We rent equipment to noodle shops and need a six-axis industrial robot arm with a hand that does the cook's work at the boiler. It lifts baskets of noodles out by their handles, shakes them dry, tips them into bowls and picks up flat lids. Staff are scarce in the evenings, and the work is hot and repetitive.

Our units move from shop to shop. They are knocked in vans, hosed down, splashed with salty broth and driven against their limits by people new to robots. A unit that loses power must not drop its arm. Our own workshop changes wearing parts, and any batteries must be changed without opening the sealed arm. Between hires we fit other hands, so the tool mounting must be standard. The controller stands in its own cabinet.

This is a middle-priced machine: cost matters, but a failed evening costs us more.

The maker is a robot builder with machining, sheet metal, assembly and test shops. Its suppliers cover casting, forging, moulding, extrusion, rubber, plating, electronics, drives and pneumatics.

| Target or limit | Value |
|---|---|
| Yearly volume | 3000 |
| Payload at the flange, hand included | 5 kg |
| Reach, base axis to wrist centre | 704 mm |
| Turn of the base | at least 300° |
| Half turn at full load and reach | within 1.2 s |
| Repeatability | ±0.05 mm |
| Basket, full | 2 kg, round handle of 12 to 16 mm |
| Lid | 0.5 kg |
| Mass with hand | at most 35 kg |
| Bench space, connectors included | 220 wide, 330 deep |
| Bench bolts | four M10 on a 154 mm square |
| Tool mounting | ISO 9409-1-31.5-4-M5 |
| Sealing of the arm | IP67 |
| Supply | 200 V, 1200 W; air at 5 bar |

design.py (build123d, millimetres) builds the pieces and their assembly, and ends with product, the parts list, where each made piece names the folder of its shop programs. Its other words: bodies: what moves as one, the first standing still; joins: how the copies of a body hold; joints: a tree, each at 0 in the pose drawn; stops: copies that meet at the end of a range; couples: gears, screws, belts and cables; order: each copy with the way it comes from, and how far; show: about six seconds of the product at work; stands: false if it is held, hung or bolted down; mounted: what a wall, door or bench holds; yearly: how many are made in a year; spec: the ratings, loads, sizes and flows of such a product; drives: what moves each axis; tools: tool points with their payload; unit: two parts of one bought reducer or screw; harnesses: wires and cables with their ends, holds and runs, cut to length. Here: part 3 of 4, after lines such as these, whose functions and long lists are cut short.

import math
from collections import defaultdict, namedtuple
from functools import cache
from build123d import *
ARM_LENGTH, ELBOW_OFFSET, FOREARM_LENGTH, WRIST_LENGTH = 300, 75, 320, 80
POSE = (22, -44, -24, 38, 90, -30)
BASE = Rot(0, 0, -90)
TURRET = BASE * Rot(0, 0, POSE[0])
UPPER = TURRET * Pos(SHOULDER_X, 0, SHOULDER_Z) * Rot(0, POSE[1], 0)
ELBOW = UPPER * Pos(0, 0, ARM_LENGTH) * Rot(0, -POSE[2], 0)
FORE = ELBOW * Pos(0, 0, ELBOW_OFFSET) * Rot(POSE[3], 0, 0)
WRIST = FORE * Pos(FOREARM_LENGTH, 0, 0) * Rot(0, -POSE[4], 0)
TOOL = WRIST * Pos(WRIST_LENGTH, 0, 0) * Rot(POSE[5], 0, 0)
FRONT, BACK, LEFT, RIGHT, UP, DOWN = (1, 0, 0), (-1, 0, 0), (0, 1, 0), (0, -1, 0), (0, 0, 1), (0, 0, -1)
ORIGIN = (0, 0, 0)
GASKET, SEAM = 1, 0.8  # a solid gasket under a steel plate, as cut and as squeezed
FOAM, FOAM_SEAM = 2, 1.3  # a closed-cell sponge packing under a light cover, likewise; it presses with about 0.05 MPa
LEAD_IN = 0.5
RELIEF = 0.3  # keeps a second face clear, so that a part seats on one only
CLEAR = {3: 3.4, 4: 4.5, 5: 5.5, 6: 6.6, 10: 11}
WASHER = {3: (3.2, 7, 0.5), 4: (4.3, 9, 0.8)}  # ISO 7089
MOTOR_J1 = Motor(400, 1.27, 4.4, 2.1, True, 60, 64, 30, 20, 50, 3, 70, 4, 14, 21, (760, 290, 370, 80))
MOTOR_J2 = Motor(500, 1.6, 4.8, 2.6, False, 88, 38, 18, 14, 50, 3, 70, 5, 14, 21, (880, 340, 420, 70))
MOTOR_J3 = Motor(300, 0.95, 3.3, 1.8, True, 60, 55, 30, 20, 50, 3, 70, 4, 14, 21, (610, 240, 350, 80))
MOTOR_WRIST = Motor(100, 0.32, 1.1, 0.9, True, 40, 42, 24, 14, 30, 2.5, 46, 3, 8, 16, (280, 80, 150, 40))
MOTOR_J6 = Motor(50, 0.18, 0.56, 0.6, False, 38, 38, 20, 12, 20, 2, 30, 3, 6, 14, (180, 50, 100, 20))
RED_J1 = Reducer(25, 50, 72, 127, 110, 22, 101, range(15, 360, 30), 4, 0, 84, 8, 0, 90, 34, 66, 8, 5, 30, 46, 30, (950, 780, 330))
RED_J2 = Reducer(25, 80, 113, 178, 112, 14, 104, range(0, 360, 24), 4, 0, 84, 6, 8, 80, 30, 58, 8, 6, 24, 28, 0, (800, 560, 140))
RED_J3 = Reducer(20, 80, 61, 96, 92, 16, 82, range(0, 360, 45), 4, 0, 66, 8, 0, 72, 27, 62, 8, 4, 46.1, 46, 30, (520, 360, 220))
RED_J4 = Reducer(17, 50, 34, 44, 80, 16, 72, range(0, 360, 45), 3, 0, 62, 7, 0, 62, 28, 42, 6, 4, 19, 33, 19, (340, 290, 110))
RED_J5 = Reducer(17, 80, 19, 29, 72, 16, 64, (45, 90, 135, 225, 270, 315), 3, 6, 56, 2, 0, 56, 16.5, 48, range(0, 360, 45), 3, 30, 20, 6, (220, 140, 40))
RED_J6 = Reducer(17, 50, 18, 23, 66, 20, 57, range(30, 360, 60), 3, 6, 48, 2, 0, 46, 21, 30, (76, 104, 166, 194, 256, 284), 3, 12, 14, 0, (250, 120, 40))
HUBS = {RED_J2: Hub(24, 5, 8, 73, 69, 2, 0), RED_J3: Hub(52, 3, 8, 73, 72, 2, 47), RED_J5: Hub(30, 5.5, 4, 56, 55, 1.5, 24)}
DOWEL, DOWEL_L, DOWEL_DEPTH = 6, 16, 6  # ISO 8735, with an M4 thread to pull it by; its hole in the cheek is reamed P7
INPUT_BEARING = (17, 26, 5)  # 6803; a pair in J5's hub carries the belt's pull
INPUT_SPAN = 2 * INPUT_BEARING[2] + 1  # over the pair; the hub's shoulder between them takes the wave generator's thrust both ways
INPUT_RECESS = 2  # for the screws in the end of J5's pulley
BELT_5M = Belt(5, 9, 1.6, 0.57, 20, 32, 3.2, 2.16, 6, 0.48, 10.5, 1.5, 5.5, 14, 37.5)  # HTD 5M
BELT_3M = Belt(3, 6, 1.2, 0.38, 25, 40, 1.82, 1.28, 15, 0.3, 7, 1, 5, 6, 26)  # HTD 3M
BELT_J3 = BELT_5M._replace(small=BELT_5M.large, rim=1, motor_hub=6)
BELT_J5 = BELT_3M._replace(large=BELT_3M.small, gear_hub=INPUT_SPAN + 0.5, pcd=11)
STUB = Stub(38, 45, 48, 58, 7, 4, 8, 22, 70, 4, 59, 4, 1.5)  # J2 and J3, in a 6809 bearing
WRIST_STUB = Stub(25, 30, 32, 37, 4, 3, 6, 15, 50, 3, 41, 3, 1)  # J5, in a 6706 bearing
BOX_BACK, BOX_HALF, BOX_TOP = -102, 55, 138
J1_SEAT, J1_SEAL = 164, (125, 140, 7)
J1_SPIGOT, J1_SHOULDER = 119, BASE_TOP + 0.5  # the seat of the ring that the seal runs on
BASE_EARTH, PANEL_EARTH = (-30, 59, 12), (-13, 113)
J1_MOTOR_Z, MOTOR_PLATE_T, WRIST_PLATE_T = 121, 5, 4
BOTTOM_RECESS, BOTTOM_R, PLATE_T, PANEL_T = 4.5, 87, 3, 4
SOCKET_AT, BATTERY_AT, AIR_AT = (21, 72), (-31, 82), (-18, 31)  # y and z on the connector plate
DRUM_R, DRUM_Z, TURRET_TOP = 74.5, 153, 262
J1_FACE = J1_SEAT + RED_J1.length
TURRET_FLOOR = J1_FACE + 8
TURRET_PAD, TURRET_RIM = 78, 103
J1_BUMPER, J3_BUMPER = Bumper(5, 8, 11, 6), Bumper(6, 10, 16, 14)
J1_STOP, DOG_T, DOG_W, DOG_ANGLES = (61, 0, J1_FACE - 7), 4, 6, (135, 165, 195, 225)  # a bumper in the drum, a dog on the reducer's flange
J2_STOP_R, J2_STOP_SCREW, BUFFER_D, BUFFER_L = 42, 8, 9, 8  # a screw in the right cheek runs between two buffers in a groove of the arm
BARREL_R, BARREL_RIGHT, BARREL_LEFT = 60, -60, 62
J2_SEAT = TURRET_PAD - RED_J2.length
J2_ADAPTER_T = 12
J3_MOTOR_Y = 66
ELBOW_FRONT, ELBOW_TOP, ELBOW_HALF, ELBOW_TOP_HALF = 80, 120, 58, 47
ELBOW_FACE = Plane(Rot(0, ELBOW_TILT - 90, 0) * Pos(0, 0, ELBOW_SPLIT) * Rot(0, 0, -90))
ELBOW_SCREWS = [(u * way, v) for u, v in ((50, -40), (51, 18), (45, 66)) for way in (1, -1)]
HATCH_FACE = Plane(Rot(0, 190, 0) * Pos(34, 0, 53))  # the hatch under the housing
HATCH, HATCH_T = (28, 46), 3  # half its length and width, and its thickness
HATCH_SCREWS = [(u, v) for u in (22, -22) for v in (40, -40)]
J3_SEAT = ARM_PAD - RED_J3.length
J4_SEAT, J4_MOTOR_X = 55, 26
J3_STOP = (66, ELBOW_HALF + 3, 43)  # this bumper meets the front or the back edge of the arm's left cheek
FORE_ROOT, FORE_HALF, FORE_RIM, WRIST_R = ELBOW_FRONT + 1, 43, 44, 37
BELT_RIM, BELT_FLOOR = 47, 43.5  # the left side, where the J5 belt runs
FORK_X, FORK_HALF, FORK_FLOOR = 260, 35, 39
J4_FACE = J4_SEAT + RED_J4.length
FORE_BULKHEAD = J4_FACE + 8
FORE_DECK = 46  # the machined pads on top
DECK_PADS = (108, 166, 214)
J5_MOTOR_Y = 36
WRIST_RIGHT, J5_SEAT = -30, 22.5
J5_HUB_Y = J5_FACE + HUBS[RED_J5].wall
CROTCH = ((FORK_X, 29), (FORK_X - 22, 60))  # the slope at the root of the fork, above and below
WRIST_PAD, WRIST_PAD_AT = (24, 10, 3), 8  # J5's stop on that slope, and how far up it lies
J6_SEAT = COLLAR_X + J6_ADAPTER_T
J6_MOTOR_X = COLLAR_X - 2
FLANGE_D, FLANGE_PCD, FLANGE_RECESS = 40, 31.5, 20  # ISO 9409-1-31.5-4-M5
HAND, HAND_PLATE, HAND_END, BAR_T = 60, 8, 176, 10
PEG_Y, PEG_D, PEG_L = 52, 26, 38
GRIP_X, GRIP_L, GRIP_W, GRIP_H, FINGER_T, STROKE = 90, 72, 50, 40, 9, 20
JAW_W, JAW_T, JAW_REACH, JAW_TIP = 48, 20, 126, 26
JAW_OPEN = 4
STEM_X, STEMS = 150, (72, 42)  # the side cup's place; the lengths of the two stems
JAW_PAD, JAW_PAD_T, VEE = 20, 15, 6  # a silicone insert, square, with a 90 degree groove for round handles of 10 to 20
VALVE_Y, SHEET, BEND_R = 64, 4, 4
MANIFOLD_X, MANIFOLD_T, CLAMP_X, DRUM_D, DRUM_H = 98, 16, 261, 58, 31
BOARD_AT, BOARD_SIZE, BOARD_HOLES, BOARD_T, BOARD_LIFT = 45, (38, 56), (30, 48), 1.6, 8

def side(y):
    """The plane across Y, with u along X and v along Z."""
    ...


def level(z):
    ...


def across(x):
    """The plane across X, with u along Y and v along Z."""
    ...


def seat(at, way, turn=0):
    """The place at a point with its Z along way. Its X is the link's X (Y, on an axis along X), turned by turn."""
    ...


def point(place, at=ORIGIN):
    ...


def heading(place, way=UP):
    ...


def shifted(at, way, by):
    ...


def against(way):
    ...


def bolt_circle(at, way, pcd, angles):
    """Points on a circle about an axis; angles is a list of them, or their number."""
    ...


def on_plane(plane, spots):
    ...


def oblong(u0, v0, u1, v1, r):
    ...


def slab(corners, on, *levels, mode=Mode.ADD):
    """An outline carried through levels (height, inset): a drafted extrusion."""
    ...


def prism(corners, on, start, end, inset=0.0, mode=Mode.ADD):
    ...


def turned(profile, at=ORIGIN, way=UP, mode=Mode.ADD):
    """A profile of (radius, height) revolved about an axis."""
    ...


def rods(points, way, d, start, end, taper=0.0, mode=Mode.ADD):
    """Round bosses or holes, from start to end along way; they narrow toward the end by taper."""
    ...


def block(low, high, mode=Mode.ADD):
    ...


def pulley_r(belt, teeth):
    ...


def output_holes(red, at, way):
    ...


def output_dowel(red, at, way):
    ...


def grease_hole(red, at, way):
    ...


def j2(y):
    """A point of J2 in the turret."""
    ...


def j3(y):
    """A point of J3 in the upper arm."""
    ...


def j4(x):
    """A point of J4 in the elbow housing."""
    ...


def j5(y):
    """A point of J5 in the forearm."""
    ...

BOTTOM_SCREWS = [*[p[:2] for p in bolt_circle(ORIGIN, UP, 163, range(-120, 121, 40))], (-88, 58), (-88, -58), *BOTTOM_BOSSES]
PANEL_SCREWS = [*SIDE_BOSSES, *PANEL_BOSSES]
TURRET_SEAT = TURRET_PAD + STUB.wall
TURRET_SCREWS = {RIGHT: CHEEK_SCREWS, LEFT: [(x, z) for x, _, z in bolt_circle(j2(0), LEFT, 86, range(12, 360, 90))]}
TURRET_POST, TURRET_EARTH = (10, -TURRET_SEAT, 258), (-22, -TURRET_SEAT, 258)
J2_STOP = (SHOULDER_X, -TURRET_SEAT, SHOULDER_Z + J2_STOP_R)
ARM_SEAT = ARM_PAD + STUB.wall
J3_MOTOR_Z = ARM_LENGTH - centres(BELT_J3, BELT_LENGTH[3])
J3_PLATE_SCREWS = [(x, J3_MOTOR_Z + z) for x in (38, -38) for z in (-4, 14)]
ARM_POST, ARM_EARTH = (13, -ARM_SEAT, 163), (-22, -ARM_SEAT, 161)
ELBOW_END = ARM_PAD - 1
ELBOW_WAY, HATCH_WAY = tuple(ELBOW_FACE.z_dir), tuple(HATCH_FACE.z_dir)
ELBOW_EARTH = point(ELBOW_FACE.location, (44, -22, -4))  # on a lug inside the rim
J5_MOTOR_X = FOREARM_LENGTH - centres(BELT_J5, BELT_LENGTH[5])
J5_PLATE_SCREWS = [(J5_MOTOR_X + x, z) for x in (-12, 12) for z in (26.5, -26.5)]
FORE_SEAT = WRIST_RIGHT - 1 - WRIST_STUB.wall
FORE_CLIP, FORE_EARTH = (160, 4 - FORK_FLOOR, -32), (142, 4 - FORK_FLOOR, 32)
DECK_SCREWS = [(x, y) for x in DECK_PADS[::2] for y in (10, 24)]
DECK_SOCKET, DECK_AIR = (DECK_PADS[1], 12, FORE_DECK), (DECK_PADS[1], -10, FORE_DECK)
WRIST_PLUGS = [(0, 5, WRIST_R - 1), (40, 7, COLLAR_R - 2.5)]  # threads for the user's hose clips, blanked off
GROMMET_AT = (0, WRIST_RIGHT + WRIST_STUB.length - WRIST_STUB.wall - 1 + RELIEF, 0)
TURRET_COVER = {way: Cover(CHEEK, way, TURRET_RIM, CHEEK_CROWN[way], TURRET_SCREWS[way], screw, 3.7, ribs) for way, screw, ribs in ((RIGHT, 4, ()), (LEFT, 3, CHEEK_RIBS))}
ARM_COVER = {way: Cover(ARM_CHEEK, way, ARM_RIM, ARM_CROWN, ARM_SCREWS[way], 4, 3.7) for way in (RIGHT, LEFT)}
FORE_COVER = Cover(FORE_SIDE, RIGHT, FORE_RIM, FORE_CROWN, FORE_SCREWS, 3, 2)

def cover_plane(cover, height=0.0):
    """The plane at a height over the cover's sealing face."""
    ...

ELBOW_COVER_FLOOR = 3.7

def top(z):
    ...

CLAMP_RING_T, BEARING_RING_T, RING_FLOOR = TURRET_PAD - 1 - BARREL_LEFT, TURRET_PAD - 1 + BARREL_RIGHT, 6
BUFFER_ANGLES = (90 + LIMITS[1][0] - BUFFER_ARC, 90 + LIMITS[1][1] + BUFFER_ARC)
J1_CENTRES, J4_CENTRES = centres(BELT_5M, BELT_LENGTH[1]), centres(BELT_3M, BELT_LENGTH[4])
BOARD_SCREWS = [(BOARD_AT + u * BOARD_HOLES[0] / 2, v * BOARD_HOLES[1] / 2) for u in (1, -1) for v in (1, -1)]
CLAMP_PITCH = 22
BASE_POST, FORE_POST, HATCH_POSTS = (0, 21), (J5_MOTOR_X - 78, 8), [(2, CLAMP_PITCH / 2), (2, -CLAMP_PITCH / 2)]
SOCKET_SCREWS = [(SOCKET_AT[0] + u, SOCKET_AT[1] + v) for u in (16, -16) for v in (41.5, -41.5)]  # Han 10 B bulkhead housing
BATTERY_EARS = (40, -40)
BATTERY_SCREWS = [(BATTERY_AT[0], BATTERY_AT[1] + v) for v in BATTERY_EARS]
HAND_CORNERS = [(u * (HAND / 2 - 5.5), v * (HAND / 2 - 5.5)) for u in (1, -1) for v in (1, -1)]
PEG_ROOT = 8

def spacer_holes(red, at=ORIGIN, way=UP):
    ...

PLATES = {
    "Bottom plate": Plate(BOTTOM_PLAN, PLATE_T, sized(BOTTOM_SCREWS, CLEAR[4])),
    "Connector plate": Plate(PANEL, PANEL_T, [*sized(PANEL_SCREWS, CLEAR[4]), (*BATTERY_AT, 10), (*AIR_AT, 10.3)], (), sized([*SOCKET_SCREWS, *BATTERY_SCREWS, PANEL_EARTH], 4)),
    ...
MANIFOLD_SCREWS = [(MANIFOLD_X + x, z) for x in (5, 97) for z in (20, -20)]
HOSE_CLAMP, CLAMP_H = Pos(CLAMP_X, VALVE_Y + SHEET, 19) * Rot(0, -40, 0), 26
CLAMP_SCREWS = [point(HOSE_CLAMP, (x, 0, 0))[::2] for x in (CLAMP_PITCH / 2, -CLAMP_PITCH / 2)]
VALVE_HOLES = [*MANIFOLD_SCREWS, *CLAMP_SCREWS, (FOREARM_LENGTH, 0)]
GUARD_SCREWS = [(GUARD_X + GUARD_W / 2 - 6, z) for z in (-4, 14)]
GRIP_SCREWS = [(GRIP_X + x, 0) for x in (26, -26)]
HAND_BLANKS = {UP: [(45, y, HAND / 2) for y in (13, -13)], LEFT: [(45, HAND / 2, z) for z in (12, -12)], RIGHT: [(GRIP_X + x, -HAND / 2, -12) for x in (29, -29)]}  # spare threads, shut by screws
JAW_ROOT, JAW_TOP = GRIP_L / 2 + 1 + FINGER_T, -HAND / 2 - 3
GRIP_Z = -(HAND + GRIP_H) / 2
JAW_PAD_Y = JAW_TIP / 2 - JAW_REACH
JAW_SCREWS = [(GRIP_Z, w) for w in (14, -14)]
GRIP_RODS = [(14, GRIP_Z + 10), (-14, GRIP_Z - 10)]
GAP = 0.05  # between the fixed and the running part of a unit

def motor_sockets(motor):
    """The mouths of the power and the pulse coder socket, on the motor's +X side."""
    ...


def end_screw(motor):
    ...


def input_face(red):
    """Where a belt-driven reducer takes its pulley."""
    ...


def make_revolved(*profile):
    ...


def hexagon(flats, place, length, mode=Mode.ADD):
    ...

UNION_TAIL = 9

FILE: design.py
def make_tool_socket():
    with BuildPart() as socket:
        hexagon(17, Pos(), 4)
        rods([ORIGIN], UP, 12, -7, 12)
        rods([top(12)], DOWN, 9, 0, 9, mode=Mode.SUBTRACT)
    return socket.part


def make_socket_housing():
    """Han 10 B bulkhead housing with its two stirrup latches, which a thumb works at the ends; Y is its length."""
    with BuildPart() as housing:
        prism(oblong(-21.5, -46.5, 21.5, 46.5, 4), level, 0, 4)
        prism(oblong(-21.5, -36.5, 21.5, 36.5, 5), level, 4, 28)
        for x in (-24, 21.5):
            for y in (-32, 14):
                block((x, y, 12), (x + 2.5, y + 18, 40))
            for y in (-41, 32):
                block((x, y, 30), (x + 2.5, y + 9, 40))
        for y in (-37.8, 36.6):
            block((-24, y, 30), (24, y + 1.2, 40))
        prism(oblong(-17, -31, 17, 31, 2), level, 0, 28, mode=Mode.SUBTRACT)
        rods([(y - SOCKET_AT[0], z - SOCKET_AT[1], 0) for y, z in SOCKET_SCREWS], UP, CLEAR[4], 0, 4, mode=Mode.SUBTRACT)
    return housing.part


def make_socket_insert():
    """One of the housing's two crimp modules; both are drawn alike."""
    with BuildPart() as insert:
        prism(oblong(-17, -15.3, 17, 15.3, 2), level, 4, 28)
    return insert.part


HOOD_TOP, GLAND_Y, INSERT_Y = 92, 17, 15.7


def make_hood():
    with BuildPart() as hood:
        slab(oblong(-21.5, -36.5, 21.5, 36.5, 6), level, (28, 0), (44, 0), (HOOD_TOP - 18, 3))
        for y in (GLAND_Y, -GLAND_Y):
            hexagon(22, Pos(0, y, HOOD_TOP - 18), 8)
            rods([(0, y, HOOD_TOP - 10)], UP, 20, 0, 10, 0.2)
    return hood.part


CELLS, BATTERY_PLAN = [(0, y, 3) for y in (26.5, 11, -11, -26.5)], oblong(-10, -36, 10, 36, 6)
CELL_L, BATTERY_H, BATTERY_EAR_T = 50.3, 53.5, 4


def make_cell():
    return make_revolved((0, 0), (7.15, 0, 0.4), (7.15, CELL_L - 1.2, 0.4), (2.55, CELL_L - 1.2), (2.55, CELL_L), (0, CELL_L))


BATTERY_BUSH = 6  # leads the wires through the connector plate


def make_battery_box():
    with BuildPart() as box:
        prism(BATTERY_PLAN, level, 0, BATTERY_H)
        prism(oblong(-5, -45, 5, 45, 4), level, 0, BATTERY_EAR_T)
        rods([ORIGIN], DOWN, 9.6, 0, BATTERY_BUSH)
        rods(CELLS, UP, 14.8, 0, BATTERY_H, mode=Mode.SUBTRACT)
        rods([(0, y, 0) for y in BATTERY_EARS], UP, CLEAR[4], 0, BATTERY_EAR_T, mode=Mode.SUBTRACT)
        rods([top(BATTERY_H)], DOWN, 4, 0, 10, mode=Mode.SUBTRACT)
    return box.part


def make_battery_lid():
    with BuildPart() as lid:
        slab(BATTERY_PLAN, level, (0, 0), (3, 0), (4, 1))
        Hole(CLEAR[4] / 2)
    return lid.part


def make_gripper_body():
    """Centred between its fingers; two cylinders each way, geared together by a pinion."""
    half = GRIP_L / 2
    with BuildPart() as body:
        prism(oblong(-GRIP_W / 2, GRIP_Z - GRIP_H / 2, GRIP_W / 2, GRIP_Z + GRIP_H / 2, 2), across, -half, half)
        for sign in (1, -1):
            rods([(0, sign * GRIP_W / 2, GRIP_Z + z) for z in (7, -7)], FRONT, 4, -half, half, mode=Mode.SUBTRACT)
            bores, way = [(0, sign * y, z) for y, z in GRIP_RODS], (sign, 0, 0)
            rods(bores, way, 8 + GAP, 0, half, mode=Mode.SUBTRACT)
            rods(bores, way, 16 + GAP, -20, STROKE - 14, mode=Mode.SUBTRACT)
        rods([(x, GRIP_W / 2, GRIP_Z) for x in (16, -16)], LEFT, 9, 0, 17)
        rods([(x, GRIP_W / 2 + 12, GRIP_Z) for x in (16, -16)], UP, 8, 0, 14)
        rods([(x - GRIP_X, y, GRIP_Z) for x, y in GRIP_SCREWS], UP, CLEAR[5], -GRIP_H / 2, GRIP_H / 2, mode=Mode.SUBTRACT)
        rods([(x - GRIP_X, y, GRIP_Z - GRIP_H / 2) for x, y in GRIP_SCREWS], UP, 9.5, 0, 7, mode=Mode.SUBTRACT)
    return body.part


def make_gripper_finger():
    """As it stands when shut."""
    with BuildPart() as finger:
        prism(oblong(-GRIP_W / 2, GRIP_Z - GRIP_H / 2, GRIP_W / 2, GRIP_Z + GRIP_H / 2 - 2, 2), across, JAW_ROOT - FINGER_T, JAW_ROOT)
        rods(on_plane(across(0), GRIP_RODS), FRONT, 8, -14, JAW_ROOT - FINGER_T)
        rods(on_plane(across(0), GRIP_RODS), FRONT, 16, -20, -14)
        rods([(JAW_ROOT, w, z) for z, w in JAW_SCREWS], BACK, 5, 0, FINGER_T, mode=Mode.SUBTRACT)
    return finger.part


def make_stem(length):
    """A suction cup's stem with a barb, and a side port, which faces +X."""
    with BuildPart() as stem:
        hexagon(14, Pos(), 8)
        turned([(0, -8), (5, -8), (5, 12), (3.5, 12), (3.5, length - 28), (6, length - 28), (6, length - 12), (4.5, length - 12), (4.5, length), (3, length), (3, length + 3.5), (3.6, length + 3.5), (2.8, length + 6), (0, length + 6)])
        rods([top(length - 20)], FRONT, 9, 0, 18)
        rods([top(length - 20)], FRONT, 2.5, 0, 18, mode=Mode.SUBTRACT)
        rods([top(length - 22)], UP, 3, 0, 30, mode=Mode.SUBTRACT)
    return stem.part


def make_suction_cup():
    return make_revolved((2.8, 0), (7, 0), (7, 6), (18, 12), (18, 13), (16, 13), (2.8, 8))


MANIFOLD_PORTS = {"supply": ((97, -6, 58), RIGHT), "plug": ((26, 8, 38), UP), "open": ((32, 20, -43), FRONT), "shut": ((48, 8, -43), FRONT), "tip": ((148, 10, -24), FRONT), "side": ((148, 22, -24), FRONT)}


def make_manifold():
    """Five valves on a base, and the block with two vacuum ejectors; y = 0 is its back."""
    with BuildPart() as manifold:
        block((0, 0, -30), (102, MANIFOLD_T, 30))
        for x in range(12, 90, 16):
            prism(oblong(x, -36, x + 12, 34, 1.5), side, MANIFOLD_T, 32)
            rods([(x + 6, 32, z) for z in (-24, -10)], LEFT, 8, 0, 6)
        prism(oblong(102, -32, 142, 26, 3), side, 0, 34)
        for name, (at, way) in MANIFOLD_PORTS.items():
            rods([at], against(way), 8, 0, 14)
            if name in ("open", "shut"):
                rods([shifted(at, BACK, 14)], UP, 9, -4.5, 16)
        rods([shifted(MANIFOLD_PORTS["supply"][0], LEFT, 14)], DOWN, 9, -5, 29)
        rods([(x - MANIFOLD_X, 0, z) for x, z in MANIFOLD_SCREWS], LEFT, CLEAR[4], 0, MANIFOLD_T, mode=Mode.SUBTRACT)
    return manifold.part


REGULATOR_PORTS = {"in": ((-24, -10, 28), BACK), "out": ((-19, 8, 8), LEFT)}


def make_regulator():
    """On its foot, with a short setting screw toward the wrist, clear of the hand at the end of J5."""
    with BuildPart() as regulator:
        prism(oblong(-11, -24, 11, 30, 3), level, 0, 2)
        rods([(0, -10, 0)], UP, 20, 2, 36)
        fillet(regulator.edges().sort_by(Axis.Z)[-1], 3)
        rods([(0, -10, 12)], FRONT, 14, 0, 14)
        rods([(0, -10, 12)], FRONT, 8, 14, 20)
        rods([(0, -10, 8)], BACK, 10, 0, 25)
        for at, way in REGULATOR_PORTS.values():
            rods([at], against(way), 9, 0, 18)
        rods([(0, y, 0) for _, y in DECK_SCREWS[:2]], UP, CLEAR[4], 0, 2, mode=Mode.SUBTRACT)
    return regulator.part


def make_block_clamp(bore, height):
    """Y is its height; the bundle runs along Z, 10 under its top."""
    with BuildPart() as clamp:
        prism(oblong(-16, -10, 16, 10, 3), side, 0, height)
        rods([(0, height - 10, 0)], UP, bore, -10, 10, mode=Mode.SUBTRACT)
        rods([(CLAMP_PITCH / 2, 0, 0), (-CLAMP_PITCH / 2, 0, 0)], LEFT, CLEAR[4], 0, height, mode=Mode.SUBTRACT)
    return clamp.part


SADDLE_T, SADDLE_BUNDLE, SADDLE_EYE = 6, 10, 9


def make_tie_saddle():
    """Y is its height; the bundle lies along Z in its hollow, and the tie passes under it between the pillars."""
    with BuildPart() as saddle:
        prism(oblong(-16, -10, 16, 10, 3), side, 0, SADDLE_T)
        rods([(0, SADDLE_EYE, 0)], UP, SADDLE_BUNDLE, -10, 10, mode=Mode.SUBTRACT)
        rods([(CLAMP_PITCH / 2, 0, 0), (-CLAMP_PITCH / 2, 0, 0)], LEFT, CLEAR[4], 0, SADDLE_T, mode=Mode.SUBTRACT)
    return saddle.part


CLIPS = {"Cable clip 12": (12, 4), "Cable clip 5": (4.6, 3)}  # bore and screw
CLIP_FOOT = 2


def clip_eye(bore, screw):
    return (bore / 2 + screw + 3, 0, bore / 2 + 1)


def make_clip(bore, screw):
    """A P-clip; its screw is on Z and the bundle runs along Y."""
    eye = clip_eye(bore, screw)
    with BuildPart() as clip:
        prism(oblong(-4.5, -4.5, eye[0] - 0.5, 4.5, 1), level, 0, CLIP_FOOT)
        rods([eye], LEFT, bore + 2, -4.5, 4.5)
        rods([eye], LEFT, bore, -5, 5, mode=Mode.SUBTRACT)
        rods([ORIGIN], UP, CLEAR[screw], 0, CLIP_FOOT, mode=Mode.SUBTRACT)
    return clip.part

# ================================================================ where each copy sits, in the order of assembly
FRAMES = {"base": BASE, "turret": TURRET, "upper arm": UPPER, "elbow": ELBOW, "forearm": FORE, "wrist": WRIST, "hand": TOOL, "outer jaw": TOOL, "inner jaw": TOOL,
          "J1 input": BASE, "J1 rotor": BASE, "J2 rotor": UPPER, "J3 input": UPPER, "J3 rotor": UPPER, "J4 input": ELBOW, "J4 rotor": ELBOW, "J5 input": FORE, "J5 rotor": FORE, "J6 rotor": WRIST}
PLACES, BODIES, JOINS, NAMED = defaultdict(list), {body: [] for body in FRAMES}, [], defaultdict(dict)


def new_copy(piece, body, place):
    """Enters a copy at a place in the product's frame, and gives its name."""
    PLACES[piece].append(place)
    BODIES[body].append(f"{piece}-{len(PLACES[piece])}")
    return BODIES[body][-1]


def last(piece):
    return f"{piece}-{len(PLACES[piece])}"


def put(piece, body, *places, way=None, travel=150, press=None, glue=None):
    """A step that puts copies at places in a body's frame; they come from way, or else along their own Z."""
    places = [FRAMES[body] * place for place in places or [Pos()]]
    names = [new_copy(piece, body, place) for place in places]
    JOINS.extend([name, other, join] for name in names for join, other in (("press", press), ("glue", glue)) if other)
    return {"put": names, "from": heading(FRAMES[body], way) if way else heading(places[0]), "travel": travel}


def screws(kind, d, length, body, points, way, travel=150):
    return put(f"{kind} screw M{d}x{length}", body, *[seat(at, way) for at in points], travel=travel)


def ring_of(kind, d, length, body, place, pcd, angles, travel=150):
    """Screws on a bolt circle round the Z of a place."""
    return screws(kind, d, length, body, [point(place, at) for at in bolt_circle(ORIGIN, UP, pcd, angles)], heading(place), travel)


def unit(place, parts, way=UP):
    """A step that puts the parts of one bought unit, each (piece, body), at a place in the product's frame."""
    return {"put": [new_copy(piece, body, place) for piece, body in parts], "from": heading(place, way), "travel": 150}


def group(name, steps, frame, *moves):
    """Steps that are done on the bench, and the moves that lead the finished group away from its place."""
    way = {"path": [heading(frame, move) for move in moves]} if len(moves) > 1 else {"from": heading(frame, tuple(Vector(moves[0]).normalized())), "travel": Vector(moves[0]).length}
    return [{"group": name, "steps": steps}, {"put": [f"@{name}"], **way}]


MOTORS = {"J1 motor": MOTOR_J1, "J2 motor": MOTOR_J2, "J3 motor": MOTOR_J3, "Wrist motor": MOTOR_WRIST, "J6 motor": MOTOR_J6}
# For each axis: the motor with its body and place; the reducer with its housing's body, its place there, and its output's body; the belt.
Drive = namedtuple("Drive", "motor body place red housed seat output belt")
DRIVES = {
    1: Drive("J1 motor", "base", seat((-J1_CENTRES, 0, J1_MOTOR_Z), UP), RED_J1, "base", seat(top(J1_SEAT), UP), "turret", BELT_5M),
    2: Drive("J2 motor", "upper arm", seat((0, J2_SEAT - J2_ADAPTER_T, 0), LEFT, -90), RED_J2, "upper arm", seat((0, J2_SEAT, 0), LEFT), "turret", None),
    3: Drive("J3 motor", "upper arm", seat((0, J3_MOTOR_Y, J3_MOTOR_Z), LEFT, 90), RED_J3, "elbow", seat((0, J3_SEAT, 0), LEFT), "upper arm", BELT_J3),
    4: Drive("Wrist motor", "elbow", seat((J4_MOTOR_X, 0, ELBOW_OFFSET - J4_CENTRES), FRONT, 180), RED_J4, "elbow", seat(j4(J4_SEAT), FRONT), "forearm", BELT_3M),
    5: Drive("Wrist motor", "forearm", seat((J5_MOTOR_X, J5_MOTOR_Y, 0), LEFT, 180), RED_J5, "wrist", seat((0, J5_SEAT, 0), LEFT), "forearm", BELT_J5),
    6: Drive("J6 motor", "wrist", seat((J6_MOTOR_X, 0, 0), FRONT, 180), RED_J6, "wrist", seat((J6_SEAT, 0, 0), FRONT), "hand", None),
}
SHAFT_END = {2: MOTOR_J2.shaft_len - J2_ADAPTER_T, 6: MOTOR_J6.shaft_len - J6_SEAT + J6_MOTOR_X}  # over the reducer's seat
PULLEY_SIZE = {BELT_5M: "Large", BELT_J3: "Large", BELT_3M: "Small"}
MOTOR_PULLEY = {BELT_5M: "J1 motor pulley", BELT_J3: "J3 motor pulley", BELT_3M: "Wrist motor pulley", BELT_J5: "Wrist motor pulley"}


def fit_motor(axis):
    d = DRIVES[axis]
    step = unit(FRAMES[d.body] * d.place, [(f"{d.motor} {part}", f"J{axis} rotor" if part == "rotor" else d.body) for part in ("stator", "rotor", "brake", "pulse coder")], DOWN)
    NAMED[axis].update(zip(("stator", "rotor", "brake", "coder"), step["put"]))
    return step


def fit_reducer(axis):
    """The output is turned as its link stands, a keyed input as the motor's key."""
    d = DRIVES[axis]
    place = FRAMES[d.housed] * d.seat
    step = unit(place, [(f"J{axis} circular spline", d.housed)])
    keyed = FRAMES[d.body] * Location(d.seat.position, d.place.orientation)
    step["put"] += [new_copy(f"J{axis} flexspline", d.output, place * Rot(0, 0, POSE[axis - 1] * (-1 if axis == 2 else 1))),
                    new_copy(f"J{axis} wave generator", *((f"J{axis} input", place) if d.belt else (f"J{axis} rotor", keyed)))]
    return step


def reducer_screws(axis, length, over=0, angles=None):
    d = DRIVES[axis]
    return ring_of("Cap", d.red.screw, length, d.housed, d.seat * Pos(0, 0, d.red.flange - d.red.sunk + over), d.red.pcd, angles or d.red.angles)


def fit_hub(axis, at, casting, head, length):
    """The hub finds the axis, the dowel clocks the output, and the screws draw it to the cheek."""
    d = DRIVES[axis]
    red, hub = d.red, HUBS[d.red]
    face = shifted(at, LEFT, hub.flange_t)
    return [put(f"J{axis} pilot hub", d.output, seat(at, LEFT)), put("Pull dowel", d.output, seat(*output_dowel(red, shifted(at, RIGHT, hub.wall + DOWEL_DEPTH), LEFT), LEFT), press=casting),
            screws(head, red.out_screw, length, d.output, output_holes(red, face, LEFT), LEFT), grease_plug(red, d.output, face, LEFT)]


def j5_cartridge():
    """On the bench: one bearing is pressed on J5's pulley, the hub slides over it, and the second is pressed on behind the hub's shoulder."""
    face = FORE * seat(j5(J5_SEAT), LEFT) * input_face(RED_J5)
    inner, outer = (unit(face * Pos(0, 0, z), [("Input bearing outer ring", "forearm"), ("Input bearing inner ring", "J5 input")], DOWN) for z in (0, INPUT_SPAN - INPUT_BEARING[2]))
    JOINS.extend([bearing["put"][1], "J5 input pulley-1", "press"] for bearing in (inner, outer))
    NAMED[5]["gear pulley"] = "J5 input pulley-1"
    return [put("J5 input pulley", "J5 input", pulley_seat(5)), outer, put("J5 pilot hub", "forearm", seat(j5(J5_HUB_Y), LEFT), way=RIGHT), inner]


def pulley_seat(axis):
    d = DRIVES[axis]
    return FRAMES[f"J{axis} input"].inverse() * FRAMES[d.housed] * d.seat * input_face(d.red)


def fit_bumper(axis, bumper, body, place, length):
    return [*group(f"J{axis} bumper", [put(f"J{axis} bumper bush", body, place), put(f"J{axis} bumper", body, place, glue=f"J{axis} bumper bush-1")], FRAMES[body] * place, (0, 0, 60)),
            put(f"Cap screw M{bumper.screw}x{length}", body, place * Pos(0, 0, bumper.length))]


def wrist_pad_seats():
    (x0, z0), (x1, z1) = CROTCH
    slope = Vector(x1 - x0, 0, z1 - z0).normalized()
    upper = Plane(Vector(x0, 0, z0) + slope * WRIST_PAD_AT, x_dir=LEFT, z_dir=(slope.Z, 0, -slope.X)).location
    return [Rot(180, 0, 0) * upper, upper]


def fit_gear_pulley(axis, length):
    d, body, face = DRIVES[axis], f"J{axis} input", pulley_seat(axis)
    end = face * Pos(0, 0, d.belt.gear_hub + d.belt.face)
    pulley = put(f"{PULLEY_SIZE[d.belt]} gear pulley", body, face, travel=200)
    NAMED[axis]["gear pulley"] = pulley["put"][0]
    return [pulley, put(f"{PULLEY_SIZE[d.belt]} belt guide", body, end, travel=200), ring_of("Button", 3, length, body, end * Pos(0, 0, 1), d.belt.pcd, 4, 200)]


def motor_on_plate(axis, plate_at):
    """On the bench: the motor gets its pulley first if that passes through the plate."""
    d, rotor, plate = DRIVES[axis], f"J{axis} rotor", f"J{axis} motor plate"
    motor = MOTORS[d.motor]
    hub = d.place * Pos(0, 0, motor.pilot_h + 0.5)
    pulley = put(MOTOR_PULLEY[d.belt], rotor, hub)
    NAMED[axis]["motor pulley"] = pulley["put"][0]
    on_shaft = [pulley, put("Set screw M3x6", rotor, hub * seat((0, motor.shaft / 2 + 6, d.belt.motor_hub / 2), LEFT))]
    on_flange = [put(plate, d.body, plate_at, way=heading(d.place)), ring_of("Cap", motor.screw, 12 if motor.screw == 4 else 10, d.body, d.place * Pos(0, 0, PLATES[plate].thick), motor.pcd, 4)]
    passes = pulley_r(d.belt, d.belt.small) + 2 < motor.pilot / 2
    return [fit_motor(axis), *(on_shaft + on_flange if passes else on_flange + on_shaft)]


def slot_screws(d, length, body, points, way, moves=()):
    """Washers and screws that hold a motor plate in its slots, once the belt is taut."""
    washers = put(f"Washer M{d}", body, *[seat(at, way) for at in points])
    if moves:
        washers = {"put": washers["put"], "path": [heading(FRAMES[body], move) for move in moves]}
    return [washers, screws("Cap", d, length, body, [shifted(at, way, WASHER[d][2]) for at in points], way)]


def fit_belt(axis, centre, turn):
    """An endless belt is hooked slack over the gear pulley, and the motor pulley's open end slides into it; "wound" stands for that."""
    d = DRIVES[axis]
    middle = MOTORS[d.motor].shaft_len - d.belt.face / 2 - 0.2
    return {"put": put(f"J{axis} belt", d.body, seat(centre, heading(d.place), turn) * Pos(0, 0, middle))["put"], "in_place": "wound"}


def coaxial_drive(axis, motor_screw, hub_screw):
    """On the bench: adapter, motor, reducer, and the screw that holds the wave generator on the shaft."""
    d = DRIVES[axis]
    motor = MOTORS[d.motor]
    return [put(f"J{axis} motor adapter", d.body, d.seat), fit_motor(axis), ring_of("Countersunk", motor.screw, motor_screw, d.body, d.seat * Pos(0, 0, -d.red.back - RELIEF), motor.pcd, 4),
            fit_reducer(axis), put(f"Cap screw M{end_screw(motor)}x{hub_screw}", f"J{axis} rotor", d.seat * Pos(0, 0, SHAFT_END[axis] + 2))]


def fit_support(name, s, body, carrier, housing, mouth):
    """Bearing and seal, pressed into the right side of a link."""
    floor = seat((0, mouth + s.length - s.wall - 1, 0), RIGHT)
    step = unit(FRAMES[body] * floor, [(f"{name} bearing outer ring", body), (f"{name} bearing inner ring", carrier)])
    JOINS.append([step["put"][0], housing, "press"])
    return [step, put(f"{name} seal", body, floor * Pos(0, 0, s.width + 0.8), press=housing)]


def fit_stub(piece, name, s, body, at, length):
    """The stub is pushed in by hand, with fitting paste on its journal; only the bearing's outer ring, which turns under the load, is pressed."""
    place = seat(at, RIGHT)
    return [put(f"{name} O-ring", body, place * Pos(0, 0, -0.4 * s.cord)), put(piece, body, place), ring_of("Button", s.screw, length, body, place * Pos(0, 0, s.flange_t), s.pcd, 4)]


def fit_cover(name, body, cover, length, turn=Pos()):
    """The packing's adhesive side keeps it on the casting's rim."""
    way = heading(turn, cover.way)
    return [put(f"{name} gasket", body, turn * cover_plane(cover, FOAM / 2 - FOAM_SEAM).location, way=way, glue=f"{body.capitalize()}-1"), put(f"{name} cover", body, turn, way=way),
            screws("Cover", cover.screw, length, body, [point(turn, at) for at in on_plane(cover_plane(cover, cover.floor), cover.screws)], way)]


def grease_plug(red, body, at, way):
    return screws("Set", 4, 4, body, grease_hole(red, at, way), way, 250)


CLIP_SEATS = {"turret": ("Cable clip 12", seat(TURRET_POST, RIGHT, -35)), "upper arm": ("Cable clip 12", seat(ARM_POST, RIGHT, 180)), "forearm": ("Cable clip 5", seat(FORE_CLIP, RIGHT, 90))}
HATCH_IN, HATCH_OUT = HATCH_FACE.offset(FOAM_SEAM), HATCH_FACE.offset(FOAM_SEAM + HATCH_T)
SADDLE = HATCH_IN.location * Plane((HATCH_POSTS[0][0], 0, -20), x_dir=RIGHT, z_dir=FRONT).location


def fit_clip(body):
    """A clip is opened, laid round the harness, and shut by its screw."""
    name, place = CLIP_SEATS[body]
    clip = put(name, body, place)
    NAMED[body]["clip"] = clip["put"][0]
    return [clip, put(f"Cap screw M{CLIPS[name][1]}x8", body, place * Pos(0, 0, CLIP_FOOT))]


def earth_screw(name):
    body, at, way, _ = EARTHS[name]
    step = screws("Cap", 4, 6, body, [at], way)
    NAMED[name]["earth"] = step["put"][0]
    return step


def on_panel(spot, out=0.0):
    return (BOX_BACK - SEAM - PANEL_T - out, *spot)


def fit_jaw(body, turn):
    place = Pos(GRIP_X, 0, 0) * Rot(0, 0, turn) * Pos(JAW_OPEN, 0, 0)
    way = heading(place, FRONT)
    jaw = [put("Jaw", body, place * Rot(90, 0, 0)), put("Jaw insert", body, place * seat((JAW_PAD_T, 0, JAW_PAD_Y), BACK), press=last("Jaw"))]
    return [*group(body, jaw, TOOL * place, (100, 0, 0)), screws("Cap", 5, 20, body, [point(place, (JAW_ROOT + JAW_T - 7, w, z)) for z, w in JAW_SCREWS], way)]


BOARD = seat((BOARD_AT, 0, J1_MOTOR_Z - BOARD_LIFT), DOWN)
SOCKET, BATTERY = seat(on_panel(SOCKET_AT), BACK), seat(on_panel(BATTERY_AT), BACK)
MANIFOLD, REGULATOR = Pos(MANIFOLD_X, VALVE_Y + SHEET, 0), Pos(DECK_PADS[2], 0, FORE_DECK + SHEET)
TIP_STEM, SIDE_STEM = seat((HAND_END + BAR_T, 0, 0), FRONT, 70), seat((STEM_X, 0, HAND / 2), UP, 0)
PEG = seat((HAND_END + BAR_T / 2, PEG_Y, PEG_ROOT), DOWN)
J4_DRIVE_WAY = ((-20, 0, 0), (0, 0, -5), (-140, 0, 0))  # out under the rim of the elbow cover
J2_RING = seat((0, BARREL_RIGHT, 0), RIGHT)
# Earth screws, each on a bare face: the body, the place, the screw's axis and the way the wire leaves.
EARTHS = {"base": ("base", BASE_EARTH, DOWN, (0.6, -0.8, 0)), "panel": ("base", on_panel(PANEL_EARTH, -PANEL_T), FRONT, DOWN), "turret": ("turret", TURRET_EARTH, RIGHT, (0.6, 0, 0.8)),
          "upper arm": ("upper arm", ARM_EARTH, RIGHT, UP), "elbow": ("elbow", ELBOW_EARTH, ELBOW_WAY, LEFT), "forearm": ("forearm", FORE_EARTH, RIGHT, (0.6, 0, -0.8))}
# Screws go in with thread locker, which also seals the through threads; earth lugs bear on bare metal. The faces of reducers
# and rings get anaerobic flange sealant. These films are not drawn
ORDER = [
    # base and J1
    put("Base", "base"),
    put("J1 seal ring", "base", Pos(0, 0, J1_SHOULDER), press="Base-1"),
    earth_screw("base"),
    fit_reducer(1),
    reducer_screws(1, 30, 0, [angle for angle in RED_J1.angles if angle not in DOG_ANGLES]),
    put("Stop dog", "base", Pos(0, 0, J1_SEAT + RED_J1.flange)),
    reducer_screws(1, 35, DOG_T, DOG_ANGLES),
    *fit_gear_pulley(1, 30),
    fit_belt(1, top(J1_MOTOR_Z), 180),
    put("Pillar M4x30", "base", *[seat(at, DOWN) for at in spacer_holes(RED_J1, top(J1_SEAT - RED_J1.back))], travel=200),
    *group("J1 drive", [
        *motor_on_plate(1, Pos(0, 0, J1_MOTOR_Z)),
        put("Pillar M4x40", "base", seat((*BASE_POST, J1_MOTOR_Z), DOWN)),
    ], BASE, (0, 0, -200)),
    *slot_screws(4, 12, "base", spacer_holes(RED_J1, top(J1_MOTOR_Z)), DOWN),
    put("Pillar M3x8", "base", *[seat(at, DOWN) for at in on_plane(level(J1_MOTOR_Z), BOARD_SCREWS)]),
    put("Coder board", "base", BOARD),
    screws("Button", 3, 6, "base", on_plane(level(J1_MOTOR_Z - BOARD_LIFT - BOARD_T), BOARD_SCREWS), DOWN),
    put("Connector gasket", "base", across(BOX_BACK - SEAM / 2).location, way=BACK),
    *group("connector plate", [
        put("Connector plate", "base", across(BOX_BACK - SEAM - PANEL_T).location),
        put("Air union", "base", seat(on_panel(AIR_AT), BACK)),
        put("Union nut", "base", seat(on_panel(AIR_AT, -PANEL_T), FRONT)),
        earth_screw("panel"),
    ], BASE, (-100, 0, 0)),
    screws("Cap", 4, 10, "base", map(on_panel, PANEL_SCREWS), BACK),
    {"put": [new_copy("Socket housing", "base", BASE * SOCKET), *[new_copy("Socket insert", "base", BASE * SOCKET * Pos(0, y, 0)) for y in (INSERT_Y, -INSERT_Y)], new_copy("Cable hood", "base", BASE * SOCKET)],
     "from": heading(BASE, BACK), "travel": 100},
    screws("Cap", 4, 8, "base", [on_panel(spot, 4) for spot in SOCKET_SCREWS], BACK),
    put("Battery box", "base", BATTERY),
    screws("Cap", 4, 8, "base", [on_panel(spot, BATTERY_EAR_T) for spot in BATTERY_SCREWS], BACK),
    put("Cell", "base", *[BATTERY * Pos(*at) for at in CELLS]),
    put("Battery lid", "base", BATTERY * Pos(0, 0, BATTERY_H)),
    screws("Cap", 4, 12, "base", [on_panel(BATTERY_AT, BATTERY_H + 4)], BACK),
    # turret
    put("J1 cable tube", "turret", Pos(0, 0, J1_FACE)),
    *group("turret", [
        put("Turret", "turret"),
        *fit_bumper(1, J1_BUMPER, "turret", seat(J1_STOP, DOWN), 16),
        put("J1 seal", "turret", seat(top(DRUM_Z + J1_SEAL[2] + 1), DOWN), press="Turret-1"),
    ], TURRET, (0, 0, 100)),
    screws("Cap", 5, 16, "turret", output_holes(RED_J1, top(TURRET_FLOOR), UP), UP, 220),
    grease_plug(RED_J1, "turret", top(TURRET_FLOOR), UP),
    put("Turret cap", "turret", Pos(0, 0, TURRET_TOP - 6), press="Turret-1"),
    earth_screw("turret"),
    # upper arm and J2
    *group("upper arm", [
        put("Upper arm", "upper arm"),
        *group("J2 drive", coaxial_drive(2, 12, 10), UPPER, (0, 160, 0)),
        put("J2 clamp ring", "upper arm", seat((0, BARREL_LEFT, 0), LEFT)),
        reducer_screws(2, 40, RING_FLOOR),
        put("J2 seal", "upper arm", seat((0, BARREL_LEFT + RED_J2.nose, 0), LEFT), press="J2 clamp ring-1"),
        put("J2 bearing ring", "upper arm", J2_RING),
        put("J2 buffer", "upper arm", *[J2_RING * Pos(at) for at in bolt_circle(top(BEARING_RING_T - BUFFER_L - LEAD_IN), UP, 2 * J2_STOP_R, BUFFER_ANGLES)], glue="J2 bearing ring-1"),
        ring_of("Cap", 4, 20, "upper arm", seat((0, BARREL_RIGHT - BEARING_RING_T + 5, 0), RIGHT), RED_J2.pcd, 6),
        *fit_support("Support", STUB, "upper arm", "turret", "J2 bearing ring-1", 1 - TURRET_PAD),
    ], TURRET, (0, 0, 200)),

    *fit_hub(2, j2(TURRET_SEAT), "Turret-1", "Cap", 20),
    *fit_stub("Hollow stub", "Support", STUB, "turret", j2(-TURRET_SEAT), 12),
    screws("Cap", J2_STOP_SCREW, 16, "turret", [J2_STOP], RIGHT),
    # elbow housing with J3's reducer and J4's drive
    *group("elbow", [
        put("Elbow housing", "elbow"),
        *fit_bumper(3, J3_BUMPER, "elbow", seat(J3_STOP, LEFT), 25),
        fit_reducer(3),
        reducer_screws(3, 25),
        put("J3 seal", "elbow", seat((0, ELBOW_END - 5.5, 0), LEFT), press="Elbow housing-1"),
        *fit_support("Support", STUB, "elbow", "upper arm", "Elbow housing-1", -ELBOW_END),
        *group("J4 reducer", [
            fit_reducer(4),
            *fit_gear_pulley(4, 20),
            put("Pillar M3x18", "elbow", *[seat(at, BACK) for at in spacer_holes(RED_J4, j4(J4_SEAT - RED_J4.back), FRONT)]),
        ], ELBOW, (100, 0, 0)),
        reducer_screws(4, 22),
        put("J4 seal", "elbow", seat(j4(ELBOW_FRONT - 5.5), FRONT), press="Elbow housing-1"),
        fit_belt(4, j4(J4_MOTOR_X), -90),
        *group("J4 drive", motor_on_plate(4, seat(j4(J4_MOTOR_X), FRONT)), ELBOW, *J4_DRIVE_WAY),
        *slot_screws(3, 10, "elbow", spacer_holes(RED_J4, j4(J4_MOTOR_X), FRONT), BACK, J4_DRIVE_WAY),
        earth_screw("elbow"),
        put("Hatch gasket", "elbow", HATCH_FACE.offset(FOAM / 2).location, glue="Elbow housing-1"),
        put("Spacer ring", "elbow", *[seat(at, HATCH_WAY) for at in on_plane(HATCH_FACE, HATCH_SCREWS)]),
        *group("hatch", [
            put("Hatch plate", "elbow", HATCH_IN.location),
            put("Pillar M4x20", "elbow", *[seat(at, against(HATCH_WAY), 30) for at in on_plane(HATCH_IN, HATCH_POSTS)]),
            put("Nut M4", "elbow", *[seat(at, HATCH_WAY) for at in on_plane(HATCH_OUT, HATCH_POSTS)]),
            put("Tie saddle", "elbow", SADDLE, way=against(HATCH_WAY)),
            screws("Cap", 4, 12, "elbow", on_plane(HATCH_IN.offset(-20 - SADDLE_T), HATCH_POSTS), against(HATCH_WAY)),
        ], ELBOW, shifted(ORIGIN, HATCH_WAY, 80)),
        screws("Cover", 3, 10, "elbow", on_plane(HATCH_OUT, HATCH_SCREWS), HATCH_WAY),
    ], UPPER, (0, 0, 200)),
    *fit_hub(3, j3(ARM_SEAT), "Upper arm-1", "Button", 16),  # the belt runs over these heads
    *fit_stub("Hollow stub", "Support", STUB, "upper arm", j3(-ARM_SEAT), 12),
    *fit_gear_pulley(3, 30),
    *group("J3 drive", motor_on_plate(3, seat((0, J3_MOTOR_Y + MOTOR_PLATE_T, J3_MOTOR_Z), RIGHT)), UPPER, (0, 160, 0)),
    *slot_screws(4, 12, "upper arm", on_plane(side(J3_MOTOR_Y + MOTOR_PLATE_T), J3_PLATE_SCREWS), LEFT),
    fit_belt(3, j3(J3_MOTOR_Y), 90),
    earth_screw("upper arm"),
    # forearm
    put("J4 cable tube", "forearm", seat((J4_FACE, 0, 0), FRONT)),
    put("Forearm", "forearm", way=FRONT),
    screws("Cap", 4, 16, "forearm", output_holes(RED_J4, (FORE_BULKHEAD, 0, 0), FRONT), FRONT, 300),
    grease_plug(RED_J4, "forearm", (FORE_BULKHEAD, 0, 0), FRONT),
    put("Forearm cap", "forearm", seat((FORK_X - 6.5, 0, 0), FRONT), press="Forearm-1"),
    *[put("Wrist pad", "forearm", place, travel=20, glue="Forearm-1") for place in wrist_pad_seats()],
    put("Air union", "forearm", seat(DECK_AIR, UP)),
    put("Tool socket", "forearm", seat(DECK_SOCKET, UP)),
    # wrist
    *group("wrist", [
        put("Wrist housing", "wrist"),
        *group("J6 drive", coaxial_drive(6, 10, 8), WRIST, (120, 0, 0)),
        reducer_screws(6, 25),
        *group("tool flange", [
            put("Tool flange", "hand", seat(ORIGIN, FRONT)),
            put("Dowel 5x10", "hand", seat((-5, FLANGE_PCD / 2, 0), FRONT), press="Tool flange-1"),
        ], TOOL, (60, 0, 0)),
        screws("Cap", 3, 10, "hand", output_holes(RED_J6, (-3.5, 0, 0), FRONT), FRONT),
        grease_plug(RED_J6, "hand", (-3, 0, 0), FRONT),
        fit_reducer(5),
        reducer_screws(5, 16),
        put("Wrist grommet", "wrist", seat(GROMMET_AT, LEFT), way=RIGHT, press="Wrist housing-1"),
        screws("Set", 5, 5, "wrist", WRIST_PLUGS, UP),
        *fit_support("Wrist", WRIST_STUB, "wrist", "forearm", "Wrist housing-1", WRIST_RIGHT),
    ], FORE, (120, 0, 0)),
    *group("J5 cartridge", j5_cartridge(), FORE, (0, 60, 0)),
    screws("Button", 3, 10, "forearm", output_holes(RED_J5, j5(J5_HUB_Y + HUBS[RED_J5].flange_t), LEFT), LEFT),
    grease_plug(RED_J5, "forearm", j5(J5_HUB_Y + HUBS[RED_J5].flange_t), LEFT),
    ring_of("Button", 3, 25, "J5 input", pulley_seat(5) * Pos(0, 0, BELT_J5.gear_hub + BELT_J5.face + BELT_J5.rim - INPUT_RECESS), BELT_J5.pcd, 4),
    *fit_stub("Wrist stub", "Wrist", WRIST_STUB, "forearm", j5(FORE_SEAT), 8),
    *group("J5 drive", [
        *motor_on_plate(5, seat((J5_MOTOR_X, J5_MOTOR_Y + WRIST_PLATE_T, 0), RIGHT)),
        put("Pillar M4x40", "forearm", seat((FORE_POST[0], J5_MOTOR_Y, FORE_POST[1]), RIGHT)),
    ], FORE, (0, 130, 0)),
    *slot_screws(3, 10, "forearm", on_plane(side(J5_MOTOR_Y + WRIST_PLATE_T), J5_PLATE_SCREWS), LEFT),
    earth_screw("forearm"),
    fit_belt(5, j5(J5_MOTOR_Y), 180),
    # the harness is drawn in and clipped; then the covers close
    *[step for body in CLIP_SEATS for step in fit_clip(body)],
    put("Bottom gasket", "base", Pos(0, 0, BOTTOM_RECESS - SEAM / 2), way=DOWN),
    put("Bottom plate", "base", Pos(0, 0, BOTTOM_RECESS - SEAM - PLATE_T), way=DOWN),
    screws("Countersunk", 4, 10, "base", on_plane(level(BOTTOM_RECESS - SEAM - PLATE_T), BOTTOM_SCREWS), DOWN),
    *fit_cover("Right turret", "turret", TURRET_COVER[RIGHT], 12),
    put("Sealing washer M3", "turret", *[seat(at, LEFT) for at in on_plane(side(TURRET_RIM), TURRET_SCREWS[LEFT])], glue="Turret-1"),
    *fit_cover("Left turret", "turret", TURRET_COVER[LEFT], 10),
    *fit_cover("Right arm", "upper arm", ARM_COVER[RIGHT], 12),
    *fit_cover("Left arm", "upper arm", ARM_COVER[LEFT], 12),
    put("Elbow gasket", "elbow", ELBOW_FACE.offset(FOAM / 2).location, glue="Elbow housing-1"),
    put("Elbow cover", "elbow", ELBOW_FACE.offset(FOAM_SEAM).location),
    screws("Cover", 4, 12, "elbow", on_plane(ELBOW_FACE.offset(FOAM_SEAM + ELBOW_COVER_FLOOR), ELBOW_SCREWS), ELBOW_WAY),
    *fit_cover("Forearm", "forearm", FORE_COVER, 8),
    *fit_cover("Forearm", "forearm", FORE_COVER, 8, Pos(0, BELT_RIM - FORE_RIM, 0) * Rot(180, 0, 0)),
    # hand
    *group("hand", [
        put("Hand body", "hand"),
        *[screws("Button", 4, 6, "hand", points, way) for way, points in HAND_BLANKS.items()],
        put("Hand adapter", "hand", way=BACK),
        screws("Countersunk", 4, 20, "hand", on_plane(across(-3), HAND_CORNERS), BACK),
        {"put": [new_copy("Gripper body", "hand", TOOL * Pos(GRIP_X, 0, 0)),
                 *[new_copy("Gripper finger", body, TOOL * Pos(GRIP_X, 0, 0) * Rot(0, 0, turn) * Pos(JAW_OPEN, 0, 0)) for body, turn in (("outer jaw", 0), ("inner jaw", 180))]],
         "from": heading(TOOL, DOWN), "travel": 60},
        screws("Cap", 5, 40, "hand", on_plane(level(GRIP_Z - GRIP_H / 2 + 7), GRIP_SCREWS), DOWN),
        *fit_jaw("outer jaw", 0),
        *fit_jaw("inner jaw", 180),
    ], TOOL, (60, 0, 0)),
    ring_of("Cap", 5, 14, "hand", seat((HAND_PLATE, 0, 0), FRONT), FLANGE_PCD, 4, 200),
    put("Hand end plate", "hand", across(HAND_END).location),
    screws("Cap", 4, 20, "hand", on_plane(across(HAND_END + BAR_T), HAND_CORNERS), FRONT),
    put("Long stem", "hand", TIP_STEM),
    put("Suction cup", "hand", TIP_STEM * Pos(0, 0, STEMS[0]), press="Long stem-1"),
    put("Short stem", "hand", SIDE_STEM),
    put("Suction cup", "hand", SIDE_STEM * Pos(0, 0, STEMS[1]), press="Short stem-1"),
    put("Hose guard", "hand", way=LEFT),
    screws("Cap", 4, 10, "hand", on_plane(side(HAND / 2 + SHEET), GUARD_SCREWS), LEFT),
    put("Peg cap", "hand", PEG * seat(top(6), DOWN), way=DOWN),
    put("Peg sleeve", "hand", PEG * Pos(0, 0, 6)),
    put("Peg cap", "hand", PEG * Pos(0, 0, 6 + PEG_L)),
    put("Cap screw M5x60", "hand", PEG * Pos(0, 0, 12 + PEG_L)),
    *group("valve block", [
        put("Valve plate", "forearm"),
        put("Valve manifold", "forearm", MANIFOLD, way=LEFT),
        screws("Cap", 4, 25, "forearm", on_plane(side(VALVE_Y + SHEET + MANIFOLD_T), MANIFOLD_SCREWS), LEFT),
        put("Hose clamp", "forearm", HOSE_CLAMP, way=LEFT),
        screws("Cap", 4, 35, "forearm", on_plane(side(VALVE_Y + SHEET + CLAMP_H), CLAMP_SCREWS), LEFT),
        put("Hose drum", "forearm", seat(j5(VALVE_Y + SHEET), LEFT)),
        screws("Cap", 4, 40, "forearm", [j5(VALVE_Y + SHEET + DRUM_H)], LEFT),
        put("Nut M4", "forearm", *[seat(at, RIGHT) for at in on_plane(side(VALVE_Y), VALVE_HOLES)]),
    ], FORE, (0, 0, 120)),
    put("Regulator", "forearm", REGULATOR),
    screws("Cap", 4, 10, "forearm", on_plane(level(FORE_DECK + SHEET), DECK_SCREWS[:2]), UP),
    screws("Cap", 4, 12, "forearm", on_plane(level(FORE_DECK + SHEET + 2), DECK_SCREWS[2:]), UP),
]


# ================================================================ wiring
# Rails, all from the controller's cabinet through the connector in the base:
#   200 V three-phase, one amplifier and one U, V, W and earth for each motor: 2.1, 2.6, 1.8, 0.9, 0.9 and 0.6 A, three times that at peak
#   24 V, a pair for each brake, 0.3 A; the cabinet's two stop channels cut it together with the amplifiers
#   5 V, 0.4 A, fused on the coder board, for the six pulse coders; each has a screened cable and a plug of its own
#   24 V and 0 V, 0.1 A, five outputs, two inputs and the hand-broken line, at the tool socket; the valves lie between an output and 0 V
# The connector plate and each casting up to the forearm have an earth wire and screw; the wrist is earthed by J6's AWG20, through bare faces. All are under 0.1 ohm.
# The base's own 6 V battery, fused on the coder board, keeps the coders' counts. Air at 5 bar runs to the forearm and the regulator.
# Through the joints the wires are fine-stranded, greased and left loose, so that each twists by itself. They are a wearing part, changed every four years.
MOTOR_PLUG, CODER_PLUG, INLINE_CODER_PLUG = "Micro-Fit 2x4", "JST GH 6", "PicoBlade 6"
# net, colour and pin; the 600 V plug has an empty column between the phases and the brake
MOTOR_CORES = (("U", "red", 1), ("V", "white", 2), ("W", "black", 5), ("PE", "green-yellow", 6), ("BK+", "yellow", 4), ("BK-", "blue", 8))
CODER_COLOURS = ("red", "black", "orange", "green", "violet", "grey")
VALVE_CORES = (("0V", "blue"), ("RO1", "white"), ("RO2", "green"), ("RO3", "yellow"), ("RO4", "grey"), ("RO5", "pink"))
TOOL_CORES = (*VALVE_CORES, ("+24V", "brown"), ("RI1", "violet"), ("RI2", "orange"), ("HBK", "black"))


def data_pair(axis):
    return [f"SD{axis}+", f"SD{axis}-"]


def coder_nets(axis):
    return ["+5V", "GND", "BACKUP", *data_pair(axis), "SCREEN"]


BOARD_PINS = {"J1": ["VIN", "GND", *[net for axis in DRIVES for net in data_pair(axis)], "SCREEN"], "J2": [net for axis in range(2, 7) for net in coder_nets(axis)], "J3": coder_nets(1), "J4": ["BAT", "GND"]}


def end(on, by, frame, at, out, row=None, **more):
    return {"on": on, "by": by, "at": point(frame, at), "out": heading(frame, out), **({"row": heading(frame, row)} if row else {}), **more}


def hold(frame, at, along, **how):
    return {**how, "at": point(frame, at), "along": heading(frame, tuple(Vector(along).normalized()))}


def clip_hold(body):
    name, place = CLIP_SEATS[body]
    return hold(FRAMES[body] * place, clip_eye(*CLIPS[name]), LEFT, by=NAMED[body]["clip"], after=NAMED[body]["clip"])


def via(frame, *points):
    return [point(frame, at) for at in points]


def motor_ends(axis):
    d = DRIVES[axis]
    place, (power, coder) = FRAMES[d.body] * d.place, motor_sockets(MOTORS[d.motor])
    return {f"m{axis}": end(NAMED[axis]["brake"], MOTOR_PLUG, place, power, FRONT, LEFT), f"c{axis}": end(NAMED[axis]["coder"], CODER_PLUG, place, coder, FRONT, LEFT)}


def motor_wires(axis, start, first):
    amps = MOTORS[DRIVES[axis].motor].amps
    gauges = [20 if (axis, net) == (6, "PE") else 22 if axis < 4 and "BK" not in net else 24 for net, *_ in MOTOR_CORES]
    return [[net if net == "PE" else f"J{axis} {net}", f"{start}.{first + k}", f"m{axis}.{pin}", f"AWG{gauges[k]} {colour} flex PTFE 600 V", (amps, amps, amps, 0, 0.3, 0.3)[k]]
            for k, (net, colour, pin) in enumerate(MOTOR_CORES)]


def tool_wires(start, first):
    return [[net, f"{start}.{first + k}", f"tool.{k + 1}", f"AWG26 {colour} flex PTFE", 0.1] for k, (net, colour) in enumerate(TOOL_CORES)]


def coder_cable(axis, start, first):
    """Three cores, the data as a twisted pair, and the screen's drain."""
    return {"kind": "5x0.08 screened twisted pair PTFE robot cable", "d": 2.8, "from": start, "to": f"c{axis}",
            "cores": [[net, str(first + k), str(k + 1), colour, 0.06 if k < 2 else 0.01] for k, (net, colour) in enumerate(zip(coder_nets(axis), CODER_COLOURS))]}


def hose(start, finish, colour="black"):
    return {"kind": f"{colour} PU hose 4x2.5", "d": 4, "from": start, "to": finish}


# Units that lie deep have leads, which end in plugs behind a cover: the plug, its body and place, the way to the Arm harness, and the leads' name.
INLINE = {"m2": (MOTOR_PLUG, "upper arm", (28, -52, 114), UP, "J2 motor leads"), "c2": (INLINE_CODER_PLUG, "upper arm", (17, -54, 116), UP, "J2 coder lead"),
          "m3": (MOTOR_PLUG, "upper arm", (-28, -52, 114), UP, "J3 motor leads"), "c3": (INLINE_CODER_PLUG, "upper arm", (-17, -56, 116), UP, "J3 coder lead"),
          "m6": (MOTOR_PLUG, "forearm", (135, 18, -22), FRONT, "J6 motor leads"), "c6": (INLINE_CODER_PLUG, "forearm", (135, 0, -31), FRONT, "J6 motor leads"),
          "tool": ("PicoBlade 10", "forearm", (176, 12, 8), BACK, "Tool socket leads")}


def inline(name, on_leads=False):
    plug, body, at, out, leads = INLINE[name]
    return {"by": plug, "body": body, "at": point(FRAMES[body], at), "out": heading(FRAMES[body], against(out) if on_leads else out), "row": heading(FRAMES[body], LEFT),
            "keyed": f"labelled {name}", "mates": f"{'Arm' if on_leads else leads}.{name}"}


def earth_end(name):
    body, at, way, out = EARTHS[name]
    return end(NAMED[name]["earth"], "ring M4", FRAMES[body], at, out, way)


ARM_PLUGS = {"m1": motor_ends(1)["m1"], **motor_ends(4), **motor_ends(5), **{name: inline(name) for name in INLINE}}
ARM_HARNESS = {
    "name": "Arm", "after": "J5 belt-1",
    "ends": {
        "power": end("Socket housing-1", "heavy-duty", BASE * SOCKET, (0, -INSERT_Y, 4), DOWN, drawn="Socket insert-2", amps=10, mm2=1.5, keyed="its own module", fitted_in_place=True),
        "signal": end("Socket housing-1", "heavy-duty", BASE * SOCKET, (0, INSERT_Y, 4), DOWN, drawn="Socket insert-1", amps=4, keyed="its own module", fitted_in_place=True),
        **{f"{name} earth": earth_end(name) for name in EARTHS},
        "air in": end("Air union-1", "fitting", BASE, on_panel(AIR_AT, -UNION_TAIL), FRONT),
        "feed": {"board": "Coder board-1", "ref": "J1"},
        "board": {"board": "Coder board-1", "ref": "J2"},
        **{name: {**plug, "fitted_in_place": True} for name, plug in ARM_PLUGS.items()},  # the crimped wires are drawn in first, and then get their housings
        "air out": end("Air union-2", "fitting", FORE, shifted(DECK_AIR, DOWN, UNION_TAIL), DOWN),
    },
    "holds": {
        "inlet": hold(BASE, (-46, 42, 76), FRONT),
        "base fork": hold(BASE, (0, 12.4, 64), UP),
        "base tie": hold(BASE, (0, BASE_POST[1] - 10.6, 88), (0, -1, 6), tie="Pillar M4x40-1"),
        "turret clip": clip_hold("turret"),
        "arm clip": clip_hold("upper arm"),
        "elbow tie": hold(ELBOW * SADDLE, (0, SADDLE_EYE, 0), UP, tie="Tie saddle-1"),
        "forearm tie": hold(FORE, (FORE_POST[0], 0, 0), FRONT, tie="Pillar M4x40-2"),
    },
